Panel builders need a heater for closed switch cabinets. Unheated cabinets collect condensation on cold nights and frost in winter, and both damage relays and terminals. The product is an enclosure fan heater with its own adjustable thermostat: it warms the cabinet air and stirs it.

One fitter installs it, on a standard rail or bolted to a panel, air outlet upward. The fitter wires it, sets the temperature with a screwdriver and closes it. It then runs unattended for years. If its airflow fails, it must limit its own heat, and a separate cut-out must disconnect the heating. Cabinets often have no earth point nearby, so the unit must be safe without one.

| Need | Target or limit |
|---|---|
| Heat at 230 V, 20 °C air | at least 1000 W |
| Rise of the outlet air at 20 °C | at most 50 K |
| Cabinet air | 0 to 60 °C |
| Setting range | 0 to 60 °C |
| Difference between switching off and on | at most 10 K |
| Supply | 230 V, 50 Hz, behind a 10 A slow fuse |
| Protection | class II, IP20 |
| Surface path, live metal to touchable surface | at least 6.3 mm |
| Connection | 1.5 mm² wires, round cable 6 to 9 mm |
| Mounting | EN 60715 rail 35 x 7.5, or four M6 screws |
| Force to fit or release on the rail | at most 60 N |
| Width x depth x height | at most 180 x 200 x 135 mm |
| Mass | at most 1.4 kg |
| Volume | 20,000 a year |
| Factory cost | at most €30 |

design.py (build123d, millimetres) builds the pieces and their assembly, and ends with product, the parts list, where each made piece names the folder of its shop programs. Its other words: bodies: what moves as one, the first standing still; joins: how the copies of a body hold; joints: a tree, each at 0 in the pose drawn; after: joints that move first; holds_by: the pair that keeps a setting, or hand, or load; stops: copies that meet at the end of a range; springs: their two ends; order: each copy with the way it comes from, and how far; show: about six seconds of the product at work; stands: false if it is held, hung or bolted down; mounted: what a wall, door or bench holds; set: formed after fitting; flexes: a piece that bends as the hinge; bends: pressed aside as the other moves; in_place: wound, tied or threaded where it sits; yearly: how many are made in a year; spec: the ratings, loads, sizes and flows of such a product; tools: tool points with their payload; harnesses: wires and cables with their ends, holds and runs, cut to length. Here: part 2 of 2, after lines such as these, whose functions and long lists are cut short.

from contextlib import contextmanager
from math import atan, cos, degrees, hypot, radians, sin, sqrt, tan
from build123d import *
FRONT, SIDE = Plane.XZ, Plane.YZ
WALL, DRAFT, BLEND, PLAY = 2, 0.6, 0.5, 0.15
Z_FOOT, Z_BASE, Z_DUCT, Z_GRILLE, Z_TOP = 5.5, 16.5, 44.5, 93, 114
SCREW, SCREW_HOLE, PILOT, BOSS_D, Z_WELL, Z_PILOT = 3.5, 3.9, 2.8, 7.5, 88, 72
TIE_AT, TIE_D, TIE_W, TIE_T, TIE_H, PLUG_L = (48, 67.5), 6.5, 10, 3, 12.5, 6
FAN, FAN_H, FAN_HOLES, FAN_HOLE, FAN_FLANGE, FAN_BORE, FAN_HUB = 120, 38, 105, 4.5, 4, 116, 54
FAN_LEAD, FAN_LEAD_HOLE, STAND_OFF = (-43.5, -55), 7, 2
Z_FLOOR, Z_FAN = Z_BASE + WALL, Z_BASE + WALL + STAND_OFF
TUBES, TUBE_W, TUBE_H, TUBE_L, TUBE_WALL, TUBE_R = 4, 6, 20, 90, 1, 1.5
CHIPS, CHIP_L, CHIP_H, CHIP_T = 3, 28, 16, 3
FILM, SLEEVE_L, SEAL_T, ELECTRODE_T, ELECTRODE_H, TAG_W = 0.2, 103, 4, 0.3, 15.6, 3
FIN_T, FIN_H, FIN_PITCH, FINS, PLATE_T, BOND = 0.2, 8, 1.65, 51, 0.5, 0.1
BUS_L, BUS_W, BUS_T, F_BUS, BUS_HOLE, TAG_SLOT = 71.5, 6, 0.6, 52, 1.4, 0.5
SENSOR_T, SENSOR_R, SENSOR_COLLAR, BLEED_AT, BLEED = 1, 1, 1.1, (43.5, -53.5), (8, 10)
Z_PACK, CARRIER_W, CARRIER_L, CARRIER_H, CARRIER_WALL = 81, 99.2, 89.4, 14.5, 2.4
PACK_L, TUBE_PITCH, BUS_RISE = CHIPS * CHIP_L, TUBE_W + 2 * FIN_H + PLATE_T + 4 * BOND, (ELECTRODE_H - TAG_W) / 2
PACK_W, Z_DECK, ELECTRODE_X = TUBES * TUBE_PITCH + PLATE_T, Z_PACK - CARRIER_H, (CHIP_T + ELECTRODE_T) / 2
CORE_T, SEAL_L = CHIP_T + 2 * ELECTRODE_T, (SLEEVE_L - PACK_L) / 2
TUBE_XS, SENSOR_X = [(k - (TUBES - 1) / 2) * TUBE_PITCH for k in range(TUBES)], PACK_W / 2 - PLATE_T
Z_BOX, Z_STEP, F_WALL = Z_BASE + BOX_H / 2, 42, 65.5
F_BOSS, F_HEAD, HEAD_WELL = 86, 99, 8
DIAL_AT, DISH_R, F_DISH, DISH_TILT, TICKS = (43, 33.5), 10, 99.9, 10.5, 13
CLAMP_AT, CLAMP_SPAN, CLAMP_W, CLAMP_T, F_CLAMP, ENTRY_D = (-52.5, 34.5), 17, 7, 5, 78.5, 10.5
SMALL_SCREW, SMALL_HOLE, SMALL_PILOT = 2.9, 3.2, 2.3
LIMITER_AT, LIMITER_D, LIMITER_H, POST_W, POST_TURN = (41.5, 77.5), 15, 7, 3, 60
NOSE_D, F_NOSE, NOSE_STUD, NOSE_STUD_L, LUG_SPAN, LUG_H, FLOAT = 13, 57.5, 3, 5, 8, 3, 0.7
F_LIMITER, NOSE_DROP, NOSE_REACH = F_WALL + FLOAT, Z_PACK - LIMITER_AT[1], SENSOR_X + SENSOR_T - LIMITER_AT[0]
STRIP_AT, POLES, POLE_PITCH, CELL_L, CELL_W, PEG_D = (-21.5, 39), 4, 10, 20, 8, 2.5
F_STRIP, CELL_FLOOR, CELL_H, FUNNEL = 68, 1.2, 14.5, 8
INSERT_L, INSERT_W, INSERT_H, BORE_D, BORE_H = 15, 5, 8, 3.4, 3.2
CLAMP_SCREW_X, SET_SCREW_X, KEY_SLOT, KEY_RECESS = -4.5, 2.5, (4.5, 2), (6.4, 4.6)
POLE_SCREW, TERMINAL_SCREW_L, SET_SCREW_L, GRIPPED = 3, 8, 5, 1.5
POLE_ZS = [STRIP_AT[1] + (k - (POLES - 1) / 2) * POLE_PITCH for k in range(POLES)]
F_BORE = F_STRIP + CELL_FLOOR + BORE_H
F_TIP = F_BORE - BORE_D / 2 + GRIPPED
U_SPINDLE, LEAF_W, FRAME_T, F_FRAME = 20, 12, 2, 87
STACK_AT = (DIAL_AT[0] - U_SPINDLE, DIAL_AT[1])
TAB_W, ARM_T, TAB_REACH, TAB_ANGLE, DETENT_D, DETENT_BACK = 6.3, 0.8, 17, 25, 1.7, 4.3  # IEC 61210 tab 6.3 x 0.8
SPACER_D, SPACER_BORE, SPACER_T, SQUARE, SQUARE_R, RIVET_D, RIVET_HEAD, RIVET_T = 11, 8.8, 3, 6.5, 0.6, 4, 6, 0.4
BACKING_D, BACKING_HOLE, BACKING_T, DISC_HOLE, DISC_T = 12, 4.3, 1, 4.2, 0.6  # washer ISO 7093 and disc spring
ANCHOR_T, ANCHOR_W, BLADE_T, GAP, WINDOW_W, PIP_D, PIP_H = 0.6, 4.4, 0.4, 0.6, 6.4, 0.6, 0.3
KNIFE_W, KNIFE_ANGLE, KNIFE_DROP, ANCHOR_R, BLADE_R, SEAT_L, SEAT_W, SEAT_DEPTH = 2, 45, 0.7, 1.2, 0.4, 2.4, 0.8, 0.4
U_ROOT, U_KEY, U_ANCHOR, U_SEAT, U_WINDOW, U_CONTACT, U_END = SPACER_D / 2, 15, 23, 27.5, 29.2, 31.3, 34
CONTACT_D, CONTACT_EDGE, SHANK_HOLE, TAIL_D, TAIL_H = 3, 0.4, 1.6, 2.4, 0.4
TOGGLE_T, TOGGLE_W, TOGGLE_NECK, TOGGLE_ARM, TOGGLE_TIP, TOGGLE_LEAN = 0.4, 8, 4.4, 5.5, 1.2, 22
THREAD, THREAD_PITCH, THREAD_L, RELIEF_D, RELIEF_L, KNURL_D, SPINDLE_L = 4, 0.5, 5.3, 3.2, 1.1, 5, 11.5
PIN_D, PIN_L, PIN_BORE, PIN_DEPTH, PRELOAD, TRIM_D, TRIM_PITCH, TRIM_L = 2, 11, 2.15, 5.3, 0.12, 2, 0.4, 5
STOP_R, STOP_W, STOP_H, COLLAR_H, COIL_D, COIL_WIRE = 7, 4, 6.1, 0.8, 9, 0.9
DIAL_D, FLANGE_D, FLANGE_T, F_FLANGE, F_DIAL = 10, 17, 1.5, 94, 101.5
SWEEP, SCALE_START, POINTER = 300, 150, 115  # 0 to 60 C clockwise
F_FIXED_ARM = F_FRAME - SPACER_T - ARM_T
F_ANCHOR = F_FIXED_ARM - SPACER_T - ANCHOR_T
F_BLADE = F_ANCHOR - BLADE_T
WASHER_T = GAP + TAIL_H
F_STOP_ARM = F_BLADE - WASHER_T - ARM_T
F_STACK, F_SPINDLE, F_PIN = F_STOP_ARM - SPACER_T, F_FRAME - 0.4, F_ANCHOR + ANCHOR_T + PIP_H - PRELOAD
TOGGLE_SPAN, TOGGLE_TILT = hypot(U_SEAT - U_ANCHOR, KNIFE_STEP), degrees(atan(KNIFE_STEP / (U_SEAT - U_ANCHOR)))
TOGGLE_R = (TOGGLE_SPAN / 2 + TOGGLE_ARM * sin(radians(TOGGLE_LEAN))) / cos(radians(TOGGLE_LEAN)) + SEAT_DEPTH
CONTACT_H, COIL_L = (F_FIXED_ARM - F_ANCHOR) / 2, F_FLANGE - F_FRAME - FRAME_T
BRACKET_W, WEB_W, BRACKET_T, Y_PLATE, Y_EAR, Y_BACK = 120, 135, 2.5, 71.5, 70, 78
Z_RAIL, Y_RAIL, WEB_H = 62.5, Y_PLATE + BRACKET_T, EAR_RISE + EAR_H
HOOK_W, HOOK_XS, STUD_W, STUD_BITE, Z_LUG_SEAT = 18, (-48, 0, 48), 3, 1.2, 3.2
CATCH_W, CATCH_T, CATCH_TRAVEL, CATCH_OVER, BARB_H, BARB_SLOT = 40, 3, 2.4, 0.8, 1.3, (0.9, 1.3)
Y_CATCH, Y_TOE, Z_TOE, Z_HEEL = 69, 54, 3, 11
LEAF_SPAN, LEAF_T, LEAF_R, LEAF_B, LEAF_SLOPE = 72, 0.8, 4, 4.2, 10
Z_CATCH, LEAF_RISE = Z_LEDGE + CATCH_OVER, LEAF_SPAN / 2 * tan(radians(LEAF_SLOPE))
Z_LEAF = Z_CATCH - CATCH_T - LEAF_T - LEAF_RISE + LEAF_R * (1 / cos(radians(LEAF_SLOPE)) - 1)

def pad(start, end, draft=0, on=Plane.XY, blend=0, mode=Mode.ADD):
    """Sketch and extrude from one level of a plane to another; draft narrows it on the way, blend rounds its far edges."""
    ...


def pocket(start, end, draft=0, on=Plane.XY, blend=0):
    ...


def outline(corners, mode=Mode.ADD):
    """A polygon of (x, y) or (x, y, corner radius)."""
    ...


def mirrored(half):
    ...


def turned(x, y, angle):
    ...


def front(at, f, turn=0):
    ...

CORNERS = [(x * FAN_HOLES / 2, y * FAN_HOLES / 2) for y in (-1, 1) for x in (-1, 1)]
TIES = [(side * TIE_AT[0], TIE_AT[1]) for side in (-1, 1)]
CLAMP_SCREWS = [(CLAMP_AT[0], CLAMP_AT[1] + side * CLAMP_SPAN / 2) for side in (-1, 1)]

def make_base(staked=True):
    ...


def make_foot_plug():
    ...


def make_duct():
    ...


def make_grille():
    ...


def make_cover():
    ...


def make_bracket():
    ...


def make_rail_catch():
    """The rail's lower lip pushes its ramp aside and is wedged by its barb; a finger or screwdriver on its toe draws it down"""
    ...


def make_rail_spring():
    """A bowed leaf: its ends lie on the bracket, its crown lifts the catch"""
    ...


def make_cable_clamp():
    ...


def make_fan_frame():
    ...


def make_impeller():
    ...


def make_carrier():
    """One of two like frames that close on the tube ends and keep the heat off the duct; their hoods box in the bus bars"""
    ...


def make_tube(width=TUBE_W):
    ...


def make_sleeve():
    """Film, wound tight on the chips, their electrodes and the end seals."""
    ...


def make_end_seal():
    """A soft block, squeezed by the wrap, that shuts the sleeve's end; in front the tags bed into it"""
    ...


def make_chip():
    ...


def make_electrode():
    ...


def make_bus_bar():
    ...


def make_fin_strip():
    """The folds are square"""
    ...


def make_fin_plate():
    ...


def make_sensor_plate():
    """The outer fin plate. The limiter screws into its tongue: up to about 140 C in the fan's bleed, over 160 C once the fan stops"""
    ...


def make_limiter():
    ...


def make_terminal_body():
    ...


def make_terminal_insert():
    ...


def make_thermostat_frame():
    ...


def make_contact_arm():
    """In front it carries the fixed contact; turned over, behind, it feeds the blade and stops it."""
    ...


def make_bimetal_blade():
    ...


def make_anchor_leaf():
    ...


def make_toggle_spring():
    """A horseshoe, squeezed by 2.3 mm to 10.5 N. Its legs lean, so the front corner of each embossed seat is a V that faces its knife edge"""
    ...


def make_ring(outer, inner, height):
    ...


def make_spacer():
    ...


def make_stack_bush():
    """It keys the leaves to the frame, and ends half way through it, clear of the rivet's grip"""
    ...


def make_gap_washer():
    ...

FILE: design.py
def make_stack_washer():
    return make_ring(BACKING_D, BACKING_HOLE, BACKING_T)


def make_disc_spring():
    """Pressed nearly flat, it keeps 600 N on the stack"""
    return make_ring(BACKING_D, DISC_HOLE, DISC_T)


def make_dial_spring():
    return make_ring(COIL_D, COIL_D - 2 * COIL_WIRE, COIL_L)


def make_stack_rivet():
    grip = F_FRAME + FRAME_T + DISC_T - F_STACK + BACKING_T
    with BuildPart() as rivet:
        add(make_ring(RIVET_D, RIVET_D - 2 * RIVET_T, grip))
        for z in (-RIVET_T, grip):
            add(Pos(0, 0, z) * make_ring(RIVET_HEAD, RIVET_D - 2 * RIVET_T, RIVET_T))
    return rivet.part


def make_contact(grip):
    """A silver rivet, its tail upset behind a leaf of that thickness"""
    with BuildPart() as contact:
        with pad(0, CONTACT_H):
            Circle(CONTACT_D / 2)
        chamfer(contact.edges().sort_by(Axis.Z)[-1], CONTACT_EDGE)
        with pad(0, -grip):
            Circle(SHANK_HOLE / 2)
        with pad(-grip, -grip - TAIL_H):
            Circle(TAIL_D / 2)
    return contact.part


def make_fixed_contact():
    return make_contact(ARM_T)


def make_moving_contact():
    return make_contact(BLADE_T)


def make_push_pin():
    with BuildPart() as pin:
        with pad(0, PIN_L):
            Circle(PIN_D / 2)
    return pin.part


def make_spindle():
    """Hollow: the push pin slides in its tip, against the trim screw. The dial's seat is knurled"""
    with BuildPart() as spindle:
        for d, start, end in ((THREAD, 0, THREAD_L), (RELIEF_D, THREAD_L, THREAD_L + RELIEF_L), (KNURL_D, THREAD_L + RELIEF_L, SPINDLE_L)):
            with pad(start, end):
                Circle(d / 2)
        chamfer(spindle.edges().sort_by(Axis.Z)[0], 0.3)
        with pocket(0, PIN_DEPTH):
            Circle(PIN_BORE / 2)
        with pocket(PIN_DEPTH, SPINDLE_L):
            Circle(TRIM_D / 2)
    return spindle.part


def make_dial():
    """The arrow points along +x; the lug meets the frame's tab at both ends of the scale."""
    half_lug = (360 - SWEEP) / 2
    with BuildPart() as dial:
        with pad(FLANGE_T, F_DIAL - F_FLANGE, DRAFT, blend=BLEND):
            Circle(DIAL_D / 2)
        with pad(0, FLANGE_T):
            Circle(FLANGE_D / 2)
        with pad(0, -1):
            Circle(COIL_D / 2 - COIL_WIRE - PLAY)
        with pad(0, -3):
            with Locations((-STOP_W / 2 / sin(radians(half_lug)), 0)):
                outline([(0, 0), turned(-FLANGE_D, 0, -half_lug), turned(-FLANGE_D, 0, half_lug)])
            Circle(FLANGE_D / 2, mode=Mode.INTERSECT)
            Circle(STOP_R - 0.5, mode=Mode.SUBTRACT)
        with pocket(-1, F_SPINDLE + SPINDLE_L - F_FLANGE):
            Circle(KNURL_D / 2 - 0.04)
        with pocket(F_DIAL - F_FLANGE, F_DIAL - F_FLANGE - 1.4):
            outline(mirrored([(-2.6, -0.5), (1.4, -0.5), (1.4, -0.9), (2.9, -0.2)]))
    return dial.part


def make_tapping_screw(d, length):
    head_r, head_h = 0.95 * d, 0.83 * d
    with BuildPart() as screw:
        with BuildSketch(FRONT):
            outline([(0, -length), (0.1 * d, -length), (d / 2, 0.8 * d - length), (d / 2, 0), (head_r, 0), (head_r, head_h, 0.45 * d), (0, head_h)])
        revolve(axis=Axis.Z)
        with pocket(head_h + 1, head_h / 2):
            for angle in (30, 120):
                Rectangle(d, d / 5, rotation=angle)
    return screw.part


def make_terminal_screw():
    with BuildPart() as screw:
        with pad(-TERMINAL_SCREW_L, 0):
            Circle(POLE_SCREW / 2)
        with pad(0, 2):
            Circle(2.75)
        with pocket(2, 1.1):
            Rectangle(6, 0.8)
    return screw.part


def make_set_screw(d, length, key):
    with BuildPart() as screw:
        with pad(-length, 0):
            Circle(d / 2)
        with pocket(0, -0.4 * length):
            RegularPolygon(key / 2, 6, major_radius=False)
    return screw.part


if __name__ == "__main__":
    carrier, tube, sleeve, chip, electrode = make_carrier(), make_tube(), make_sleeve(), make_chip(), make_electrode()
    bus_bar, fin_strip, fin_plate, seal = make_bus_bar(), make_fin_strip(), make_fin_plate(), make_end_seal()
    insert, terminal_screw, set_screw = make_terminal_insert(), make_terminal_screw(), make_set_screw(POLE_SCREW, SET_SCREW_L, 1.5)
    arm, spacer, plug = make_contact_arm(), make_spacer(), make_foot_plug()
    fan_screw, short_screw = (make_tapping_screw(SCREW, length) for length in (50, 13))
    clamp_screw, duct_screw = (make_tapping_screw(SMALL_SCREW, length) for length in (19, 13))
    seat_x, seat_z = turned(TOGGLE_R - SEAT_DEPTH, TOGGLE_ARM, TOGGLE_LEAN)
    toggle = front(STACK_AT, F_ANCHOR + ANCHOR_T / 2 - KNIFE_DROP) * Pos(U_ANCHOR, 0) * Rot(0, TOGGLE_TILT, 0) * Pos(seat_x, 0, -seat_z)
    pack, over = Pos(0, 0, Z_PACK), Rot(180, 0, 0)
    fin_start = SIDE.location * Pos(-(FINS - 1) * FIN_PITCH / 2, -TUBE_H / 2, TUBE_W / 2 + BOND)
    assembly = Compound(children=[
        Location() * make_base(),  # Base-1
        Location() * make_duct(),  # Duct-1
        Location() * make_grille(),  # Grille-1
        Location() * make_cover(),  # Cover-1
        Location() * make_bracket(),  # Bracket-1
        Location() * make_rail_catch(),  # Rail catch-1
        Pos(0, Y_CATCH - PLAY, Z_LEAF) * make_rail_spring(),  # Rail spring-1
        Pos(0, 0, Z_FAN) * make_fan_frame(),  # Fan frame-1
        Pos(0, 0, Z_FAN) * make_impeller(),  # Fan impeller-1
        *[pack * Rot(0, turn, 0) * carrier for turn in (180, 0)],  # Carrier
        *[pack * Pos(x, 0, 0) * tube for x in TUBE_XS],  # Tube
        *[pack * Pos(x, 0, 0) * sleeve for x in TUBE_XS],  # Sleeve
        *[pack * Pos(x - SEAL_T / 2, end * (PACK_L + SEAL_L) / 2) * SIDE.location * seal for x in TUBE_XS for end in (-1, 1)],  # End seal
        *[pack * Pos(x, (k - 1) * CHIP_L, 0) * chip for x in TUBE_XS for k in range(CHIPS)],  # PTC chip
        *[pack * Pos(x, 0, 0) * Rot(0, turn, 0) * SIDE.offset(CHIP_T / 2).location * electrode for x in TUBE_XS for turn in (0, 180)],  # Electrode
        *[pack * Rot(0, turn, 0) * front((0, BUS_RISE), F_BUS) * bus_bar for turn in (0, 180)],  # Bus bar
        *[pack * Pos(x, 0, 0) * Rot(0, turn, 0) * fin_start * fin_strip for x in TUBE_XS for turn in (180, 0)],  # Fin strip
        *[pack * SIDE.offset(k * TUBE_PITCH - PACK_W / 2).location * fin_plate for k in range(TUBES)],  # Fin plate
        pack * Rot(0, 0, 180) * SIDE.offset(-SENSOR_X - SENSOR_T).location * make_sensor_plate(),  # Sensor plate-1
        front(LIMITER_AT, F_LIMITER) * make_limiter(),  # Limiter-1
        front(STRIP_AT, F_STRIP) * make_terminal_body(),  # Terminal body-1
        *[front((STRIP_AT[0], z), F_STRIP + CELL_FLOOR) * insert for z in POLE_ZS],  # Terminal insert
        *[front((STRIP_AT[0] + CLAMP_SCREW_X, z), F_TIP + TERMINAL_SCREW_L, 60) * terminal_screw for z in POLE_ZS],  # Terminal screw
        *[front((STRIP_AT[0] + SET_SCREW_X, z), F_TIP + SET_SCREW_L) * set_screw for z in POLE_ZS],  # Set screw
        front(CLAMP_AT, F_CLAMP) * make_cable_clamp(),  # Cable clamp-1
        *[front(at, F_CLAMP + CLAMP_T) * clamp_screw for at in CLAMP_SCREWS],  # Clamp screw
        front(STACK_AT, F_STACK - BACKING_T) * make_stack_rivet(),  # Stack rivet-1
        front(STACK_AT, F_STACK - BACKING_T) * make_stack_washer(),  # Stack washer-1
        front(STACK_AT, F_FRAME + FRAME_T) * make_disc_spring(),  # Disc spring-1
        front(STACK_AT, F_STACK) * make_stack_bush(),  # Stack bush-1
        *[front(STACK_AT, f - SPACER_T) * spacer for f in (F_STOP_ARM, F_FIXED_ARM, F_FRAME)],  # Spacer
        front(STACK_AT, F_FIXED_ARM) * arm,  # Contact arm-1
        front(STACK_AT, F_STOP_ARM + ARM_T) * over * arm,  # Contact arm-2
        front(STACK_AT, F_BLADE - WASHER_T) * make_gap_washer(),  # Gap washer-1
        front(STACK_AT, F_BLADE) * make_bimetal_blade(),  # Bimetal blade-1
        front(STACK_AT, F_ANCHOR) * make_anchor_leaf(),  # Anchor leaf-1
        toggle * make_toggle_spring(),  # Toggle spring-1
        front(STACK_AT, F_FIXED_ARM) * Pos(U_CONTACT, 0) * over * make_fixed_contact(),  # Fixed contact-1
        front(STACK_AT, F_ANCHOR) * Pos(U_CONTACT, 0) * make_moving_contact(),  # Moving contact-1
        front(STACK_AT, F_FRAME) * make_thermostat_frame(),  # Thermostat frame-1
        front(DIAL_AT, F_SPINDLE) * make_spindle(),  # Spindle-1
        front(DIAL_AT, F_PIN) * make_push_pin(),  # Push pin-1
        front(DIAL_AT, F_PIN + PIN_L + TRIM_L) * make_set_screw(TRIM_D, TRIM_L, 0.9),  # Trim screw-1
        front(DIAL_AT, F_FRAME + FRAME_T) * make_dial_spring(),  # Dial spring-1
        front(DIAL_AT, F_FLANGE, POINTER) * make_dial(),  # Dial-1
        front(STACK_AT, F_FRAME + FRAME_T + DISC_T + RIVET_T) * make_tapping_screw(SMALL_SCREW, 25),  # Thermostat screw-1
        front((0, Z_BOX), F_HEAD) * make_tapping_screw(SCREW, 25),  # Cover screw-1
        *[Pos(*at, Z_FLOOR) * over * fan_screw for at in CORNERS[:2]],  # Fan screw
        *[Pos(*at, Z_FOOT) * plug for at in CORNERS[:2]],  # Foot plug
        *[Pos(*at, Z_DUCT - TIE_T) * over * duct_screw for at in TIES],  # Duct screw
        *[Pos(*at, Z_LUG_SEAT) * over * short_screw for at in CORNERS[2:]],  # Bracket screw
        *[Pos(*at, Z_WELL + WALL) * short_screw for at in CORNERS],  # Grille screw
    ])

UP, DOWN, LEFT, RIGHT, FORE, AFT = (0, 0, 1), (0, 0, -1), (-1, 0, 0), (1, 0, 0), (0, -1, 0), (0, 1, 0)
BLACK, GREY = "#35342f plastic", "#434244 plastic"
MADE = {
    "Base": ("PA6-GF30 V0", BLACK), "Duct": ("PA6-GF30 V0", GREY), "Grille": ("PA6-GF30 V0", "#343335 plastic"),
    "Cover": ("PC V0", BLACK), "Bracket": ("PA6-GF30 V0", BLACK), "Rail spring": ("stainless spring steel 301", "stainless steel"),
    "Rail catch": ("PA6-GF30 V0", BLACK), "Carrier": ("PPS-GF40", "black plastic"), "Tube": ("aluminium 6063-T6", "aluminium"),
    "Sleeve": ("insulation winding", "#b8741a plastic"),  # alumina-filled polyimide film, 0.46 W/m K
    "End seal": ("silicone", "#a8452f rubber"),
    "Electrode": ("phosphor bronze", "bronze"), "Bus bar": ("phosphor bronze", "bronze"),  # free of zinc, for the laser welds
    "Fin strip": ("aluminium 3003-H14", "aluminium"), "Fin plate": ("aluminium 3003-H14", "aluminium"),
    "Sensor plate": ("aluminium 5052-H32", "aluminium"), "Terminal body": ("PA6 V0", "#ecebdc plastic"),
    "Terminal insert": ("brass C360", "nickel"), "Cable clamp": ("PA6-GF30 V0", BLACK),
    "Stack bush": ("ceramic steatite", "white"), "Spacer": ("ceramic steatite", "white"), "Push pin": ("ceramic steatite", "white"),
    "Contact arm": ("brass C260", "nickel"), "Gap washer": ("brass C260", "brass"),
    "Bimetal blade": ("bimetal strip steel", "steel"),  # copper-cored TB1511: deflection 15e-6 /K, 165 GPa, flat at 20 C
    "Anchor leaf": ("phosphor bronze", "bronze"),
    "Toggle spring": ("stainless spring steel 301", "stainless steel"),
    "Fixed contact": ("fine silver", "silver"), "Moving contact": ("fine silver", "silver"),
    "Thermostat frame": ("galvanised steel DX51D", "zinc steel"), "Spindle": ("brass C360", "brass"),
    "Dial spring": ("stainless steel 304", "stainless steel"), "Dial": ("PA6 V0", "#e8382f plastic"),
}
PIECES = {name: {"folder": name.lower().replace(" ", "_"), "material": material, "finish": finish} for name, (material, finish) in MADE.items()}
for name in ("Rail spring", "Bimetal blade", "Anchor leaf", "Toggle spring"):
    PIECES[name]["flexible"] = True
for name in ("Base", "Tube", "Fixed contact", "Moving contact"):
    PIECES[name]["set"] = True
PIECES["Spindle"]["threads"] = [{"male": True, "d": THREAD, "pitch": THREAD_PITCH, "from": [0, 0, 0], "to": [0, 0, THREAD_L]}]
PIECES["Thermostat frame"]["threads"] = [
    {"male": False, "d": THREAD, "pitch": THREAD_PITCH, "from": [U_SPINDLE, 0, 0], "to": [U_SPINDLE, 0, FRAME_T + COLLAR_H]}]
PIECES["Spindle"]["threads"].append({"male": False, "d": TRIM_D, "pitch": TRIM_PITCH, "from": [0, 0, PIN_DEPTH], "to": [0, 0, SPINDLE_L]})
PIECES["Sensor plate"]["threads"] = [{"male": False, "d": NOSE_STUD, "pitch": 0.5, "from": [F_NOSE, -NOSE_DROP, NOSE_REACH],
                                      "to": [F_NOSE - SENSOR_T - SENSOR_COLLAR, -NOSE_DROP, NOSE_REACH]}]
FAN_UNIT = "axial fan 120 x 120 x 38, 230 V AC 20 W, 160 m3/h, ball bearings, with leads"
DIAL_RANGE = [POINTER - SCALE_START, POINTER - SCALE_START + SWEEP]
BLADE_SWING = degrees(atan(GAP / (U_CONTACT + TAIL_D / 2 - U_ROOT)))


def point(at, f, dx=0, dz=0):
    return [at[0] + dx, -f, at[1] + dz]


def copies(name, count, first=1):
    return [f"{name}-{first + k}" for k in range(count)]


def put(way, travel, *names):
    return {"put": list(names), "from": way, "travel": travel}


def group(name, first, *steps):
    return {"group": name, "steps": [{"put": [first]}, *steps]}


def chips(n):
    return copies("PTC chip", CHIPS, CHIPS * (n - 1) + 1)


RODS = range(1, TUBES + 1)
PLATES = [*copies("Fin plate", TUBES), "Sensor plate-1"]
LINK, HEATER_LEAD, FAN_WIRE, AMPS, FAN_AMPS = "0.75 mm2 PTFE black", "0.75 mm2 silicone white", "AWG22 PTFE black", 5.2, 0.12


def pole(n, side=1):
    return {"on": f"Terminal insert-{n}", "by": "ferrule", "at": point((STRIP_AT[0], POLE_ZS[n - 1]), F_BORE, side * INSERT_L / 2), "out": [side, 0, 0]}


def tab(n, f, angle):
    dx, dz = turned(1, 0, angle)
    return {"on": f"Contact arm-{n}", "by": "spade 6.3", "at": point(STACK_AT, f + ARM_T / 2, *turned(TAB_REACH - 3, 0, angle)), "out": [dx, 0, dz]}


def lug(side):
    return {"on": "Limiter-1", "by": "solder", "at": point(LIMITER_AT, F_LIMITER + LIMITER_H + LUG_H - 0.5, -1.5, side * LUG_SPAN / 2), "out": LEFT}


def bus(n, side):
    return {"on": f"Bus bar-{n}", "by": "weld", "at": point((0, Z_PACK), F_BUS + BUS_T, 0, side * BUS_RISE), "out": FORE, "after": f"Bus bar-{n}"}


def via(*places):
    return [point((x, z), f) for x, z, f in places]


HARNESSES = [
    {"name": "Live link", "ends": {"pole1": pole(1), "fixed": tab(1, F_FIXED_ARM, 180 + TAB_ANGLE)},
     "runs": [["pole1", 55, *via((-3, 24, 72), (2, 30, 75), (-4, 36, 80), (-10, 30, 84), (-6, 22, 84)), "fixed"]],
     "wires": [["L", "pole1.1", "fixed.1", LINK, AMPS]]},
    {"name": "Switched link", "ends": {"blade": tab(2, F_STOP_ARM, 180 - TAB_ANGLE), "pole4": pole(4, -1)},
     "runs": [["blade", 85, *via((-10, 54, 83), (-20, 68, 81), (-33, 74, 77), (-43, 64, 74)), "pole4"]],
     "wires": [["L switched", "blade.1", "pole4.1", LINK, AMPS]]},
    {"name": "Heater feed", "ends": {"limiter": lug(-1), "pole3": pole(3), "heater": bus(1, 1)},
     "runs": [["limiter", 65, *via((24, 62, 72), (14, 56, 71), (3, 47, 69)), "pole3"],
              ["pole3", 105, *via((8, 45, 73), (21, 54, 77), (22, 72, 78), (11, 84, 76), (0, 86, 67)), "heater"]],
     "wires": [["L heater", "limiter.1", "pole3.1", LINK, AMPS], ["L heater", "pole3.1", "heater.1", HEATER_LEAD, AMPS]]},
    {"name": "Fan and neutral",
     "ends": {"pole4": pole(4), "limiter": lug(1), "pole2": pole(2), "heater": bus(2, -1),
              "fan": {"on": "Fan frame-1", "by": "lead", "at": [*FAN_LEAD, Z_FAN + FAN_H], "out": UP, "row": RIGHT, "pitch": 1.5}},
     "holds": {"fork": {"at": point((3.5, 74), 70), "along": DOWN}},
     "runs": [["pole4", 65, *via((-5, 61, 72), (14, 67.3, 71), (28, 77, 74)), "limiter"],
              ["fan", 75, *via((-43.5, 67, 56), (-33, 77, 58), (-8, 80, 58), (0, 81, 63)), "fork"],
              ["fork", 30, *via((-3, 64, 69)), "pole4"], ["fork", 60, *via((8, 58, 68), (5, 40, 67)), "pole2"],
              ["pole2", 95, *via((4, 37, 70), (16, 49, 73), (18, 62, 77), (11, 74, 78), (0, 75, 68)), "heater"]],
     "wires": [["L switched", "pole4.1", "limiter.1", LINK, AMPS], ["L switched", "pole4.1", "fan.1", FAN_WIRE, FAN_AMPS],
               ["N", "pole2.1", "fan.2", FAN_WIRE, FAN_AMPS], ["N", "pole2.1", "heater.1", HEATER_LEAD, AMPS]]},
]

product = {
    "name": "Enclosure fan heater 230 V 1200 W with thermostat",
    "yearly": 20000,
    "pieces": {
        **PIECES,
        "Fan frame": {"bought": FAN_UNIT, "material": "aluminium A380", "finish": "black paint", "grams": 390},
        "Fan impeller": {"bought": FAN_UNIT, "material": "PBT-GF30 V0", "finish": "black plastic", "grams": 125},
        "PTC chip": {"bought": "PTC heating chip 28 x 16 x 3, 230 V 100 W, Curie point 220 C", "material": "ceramic BaTiO3", "finish": "grey", "grams": 7},
        "Limiter": {"bought": "thermal cut-out, bimetal disc, M3 stud on its cap, opens at 150 C, 250 V 10 A", "material": "phenolic",
                    "finish": "black plastic", "grams": 5,
                    "threads": [{"male": True, "d": NOSE_STUD, "pitch": 0.5, "from": [0, 0, F_NOSE - F_LIMITER], "to": [0, 0, F_NOSE - F_LIMITER - NOSE_STUD_L]}]},
        "Stack rivet": {"bought": "tubular rivet DIN 7340 4 x 0.4 x 18", "material": "steel", "finish": "zinc steel", "grams": 0.7, "set": True},
        "Stack washer": {"bought": "large washer ISO 7093 M4", "material": "steel", "finish": "zinc steel", "grams": 0.8},
        "Disc spring": {"bought": "disc spring 12 x 4.2 x 0.6", "material": "spring steel", "finish": "zinc steel", "grams": 0.5},
        "Trim screw": {"bought": "ISO4026 M2x5"},
        "Terminal screw": {"bought": "slotted cheese head screw ISO 1207 M3x8", "material": "steel", "finish": "zinc steel", "grams": 0.6,
                           "threads": [{"male": True, "d": POLE_SCREW, "pitch": 0.5, "from": [0, 0, 0], "to": [0, 0, -TERMINAL_SCREW_L]}]},
        "Set screw": {"bought": "ISO4026 M3x5"},
        "Clamp screw": {"bought": "TAPPING 2.9x19", "finish": "blackened steel"},
        "Thermostat screw": {"bought": "TAPPING 2.9x25", "finish": "zinc steel"},
        "Cover screw": {"bought": "TAPPING 3.5x25", "finish": "zinc steel"},
        "Fan screw": {"bought": "TAPPING 3.5x50"},
        "Foot plug": {"bought": "ribbed blanking plug for a 7.5 hole", "material": "PA6 V0", "finish": "black plastic", "grams": 0.2},
        "Duct screw": {"bought": "TAPPING 2.9x13"},
        "Bracket screw": {"bought": "TAPPING 3.5x13"},
        "Grille screw": {"bought": "TAPPING 3.5x13", "finish": "blackened steel"},
    },
    "bodies": {"frame": ["Base-1"], "impeller": ["Fan impeller-1"], "dial": ["Dial-1", "Spindle-1", "Push pin-1", "Trim screw-1"],
               "catch": ["Rail catch-1"], "contact": ["Moving contact-1"]},
    "joins": [
        # Neutral-curing silicone adhesive bonds chips, film, tubes and fins; before it cures each tube is pressed flat, until the electrodes bear on the chips
        *[[chip, f"Electrode-{2 * n - k}", "glue"] for n in RODS for k in (0, 1) for chip in chips(n)],
        *[[f"Electrode-{2 * n - k}", f"Sleeve-{n}", "glue"] for n in RODS for k in (0, 1)],
        *[[f"Tube-{n}", f"Sleeve-{n}", "glue"] for n in RODS],
        *[[f"Fin strip-{2 * n - k}", other, "glue"] for n in RODS for k in (0, 1) for other in (f"Tube-{n}", PLATES[n - k])],
        *[[f"End seal-{2 * n - k}", f"Sleeve-{n}", "press"] for n in RODS for k in (0, 1)],
        *[[f"Tube-{n}", carrier, "glue"] for n in RODS for carrier in copies("Carrier", 2)],
        *[[f"Electrode-{2 * n - k}", f"Bus bar-{2 - k}", "weld"] for n in RODS for k in (0, 1)],  # pulsed laser spots, on the bars' front
        ["Fixed contact-1", "Contact arm-1", "stake"], ["Moving contact-1", "Bimetal blade-1", "stake"],
        ["Stack rivet-1", "Disc spring-1", "stake"], ["Base-1", "Terminal body-1", "stake"],
        ["Dial-1", "Spindle-1", "press"], ["Bracket-1", "Grille-1", "snap"], *[[plug, "Base-1", "press"] for plug in copies("Foot plug", 2)],
    ],
    "joints": [
        {"name": "fan", "type": "hinge", "on": "frame", "moves": "impeller", "at": [0, 0, Z_FAN + FAN_H / 2], "axis": UP},
        {"name": "dial", "type": "screw", "on": "frame", "moves": "dial", "at": point(DIAL_AT, F_FRAME), "axis": AFT,
         "pitch": THREAD_PITCH, "range": DIAL_RANGE, "holds_by": ["Dial spring-1", "Dial-1"]},
        {"name": "catch", "type": "slide", "on": "frame", "moves": "catch", "at": [0, Y_PLATE, Z_CATCH], "axis": DOWN, "range": [0, CATCH_TRAVEL]},
        {"name": "blade", "type": "hinge", "on": "frame", "moves": "contact", "at": point(STACK_AT, F_BLADE, U_ROOT), "axis": UP,
         "range": [0, BLADE_SWING], "flexes": "Bimetal blade-1", "holds_by": "load"},  # heat curls it, the toggle snaps it over
    ],
    "stops": [*[{"joint": "dial", "at": end, "between": ["Dial-1", "Thermostat frame-1"]} for end in DIAL_RANGE],
              *[{"joint": "catch", "at": end, "between": ["Rail catch-1", "Bracket-1"]} for end in (0, CATCH_TRAVEL)],
              {"joint": "blade", "at": 0, "between": ["Moving contact-1", "Fixed contact-1"]},
              {"joint": "blade", "at": BLADE_SWING, "between": ["Moving contact-1", "Contact arm-2"]}],
    "bends": [["Anchor leaf-1", "Push pin-1"], ["Toggle spring-1", "Bimetal blade-1"]],
    "springs": [{"copy": "Dial spring-1", "from": ["frame", point(DIAL_AT, F_FRAME + FRAME_T)], "to": ["dial", point(DIAL_AT, F_FLANGE)]},
                {"copy": "Rail spring-1", "from": ["frame", [0, Y_CATCH - LEAF_B / 2, Z_LEAF]],  # midway between its two seats
                 "to": ["catch", [0, Y_CATCH - LEAF_B / 2, Z_CATCH - CATCH_T]]}],
    # The heater's leads are welded on before its carriers close; the fan's are threaded through the deck as the duct goes on
    "harnesses": [{**harness, "after": "Thermostat screw-1"} for harness in HARNESSES],
    "order": [
        # Each rod is wrapped, pressed and flash-tested alone; the pack is bonded in a jig that sets the pitch of the tubes
        *[group(f"rod {n}", f"Electrode-{2 * n}",
                *[put(RIGHT, 10, name) for name in (*chips(n), *copies("End seal", 2, 2 * n - 1), f"Electrode-{2 * n - 1}")],
                {"put": [f"Sleeve-{n}"], "in_place": "wound"}, put(AFT, 110, f"Tube-{n}")) for n in RODS],
        group("heater", PLATES[0],
              *[put(RIGHT, 20, name) for n in RODS for name in (f"Fin strip-{2 * n - 1}", f"@rod {n}", f"Fin strip-{2 * n}", PLATES[n])],
              put(FORE, 15, *copies("Bus bar", 2)), put(DOWN, 30, "Carrier-1"), put(UP, 30, "Carrier-2")),
        group("fixed arm", "Contact arm-1", put(AFT, 10, "Fixed contact-1")),
        group("blade", "Bimetal blade-1", put(FORE, 10, "Moving contact-1")),
        group("spindle", "Spindle-1", put(FORE, 15, "Trim screw-1"), put(AFT, 15, "Push pin-1")),
        group("thermostat", "Stack bush-1",
              *[put(FORE, 20, name) for name in ("Spacer-1", "Contact arm-2", "Gap washer-1", "@blade", "Anchor leaf-1", "Spacer-2",
                                                 "@fixed arm", "Spacer-3", "Thermostat frame-1", "Disc spring-1")],
              put(AFT, 10, "Stack washer-1"), put(AFT, 20, "Stack rivet-1"),
              put(AFT, 15, "Toggle spring-1"),  # squeezed until both knife edges drop into their seats
              # Calibration at 20 C: with the spindle held at its gauge height, the trim screw is backed off until the contacts open,
              # and sealed with varnish; the dial is then pressed on with its arrow on the 20 C tick
              *[put(FORE, 20, name) for name in ("@spindle", "Dial spring-1", "Dial-1")]),
        *[group(f"pole {n}", f"Terminal insert-{n}", put(FORE, 10, f"Set screw-{n}")) for n in range(1, POLES + 1)],
        group("terminals", "Terminal body-1", *[put(RIGHT, 25, f"@pole {n}") for n in range(1, POLES + 1)],
              put(FORE, 15, *copies("Terminal screw", POLES))),
        group("bracket", "Bracket-1", {"put": ["Rail catch-1"], "path": [[0, 0, -2], [0, -40, 0]]}, put(FORE, 40, "Rail spring-1")),
        {"put": ["Base-1"]}, put(FORE, 40, "@terminals"),
        put(UP, 90, "Fan frame-1", "Fan impeller-1"), put(UP, 60, "Duct-1"), put(DOWN, 70, *copies("Fan screw", 2), *copies("Duct screw", 2)),
        put(DOWN, 15, *copies("Foot plug", 2)), put(UP, 40, "@heater"),
        put(FORE, 40, "Limiter-1"), put(FORE, 40, "@thermostat"), put(FORE, 40, "Thermostat screw-1"),
        put(UP, 30, "Grille-1"), put(UP, 45, *copies("Grille screw", 4)),
        put(AFT, 30, "@bracket"), put(DOWN, 25, *copies("Bracket screw", 2)),
        put(FORE, 30, "Cable clamp-1"), put(FORE, 30, *copies("Clamp screw", 2)),
        put(FORE, 45, "Cover-1"), put(FORE, 30, "Cover screw-1"),
    ],
    "show": [{"move": {"catch": CATCH_TRAVEL}, "seconds": 0.5}, {"move": {"catch": 0}, "seconds": 0.2},
             {"move": {"dial": 160}, "seconds": 1.3}, {"move": {"fan": 1800}, "seconds": 2.5, "steady": True},
             {"move": {"fan": 2520, "dial": 0}, "seconds": 1, "steady": True},
             {"move": {"fan": 2660, "blade": BLADE_SWING}, "seconds": 0.2, "steady": True}, {"move": {"fan": 2880}, "seconds": 0.6}],
    "stands": False,
    "mounted": ["Bracket-1"],
    # Class II, no earth; fixed wiring behind a 10 A slow fuse in the cabinet
    "spec": {"volts": 230, "watts": 1200, "amps": 5.2, "hz": 50, "ka": 1.5, "ip": 20, "grams": 1200, "size": [160, 182, 120],
             "mates": [["Bracket-1", "DIN foot", [0, Y_RAIL, Z_RAIL], AFT]],
             "swap": {"pull": FORE, "grip": "Duct-1", "release": "catch", "live": False, "tools": True},  # tilts, then lifts off
             "flows": [{"of": "air", "in": [40, 16, Z_BASE + 1], "out": [0, 22, Z_TOP - 1]}]},
}
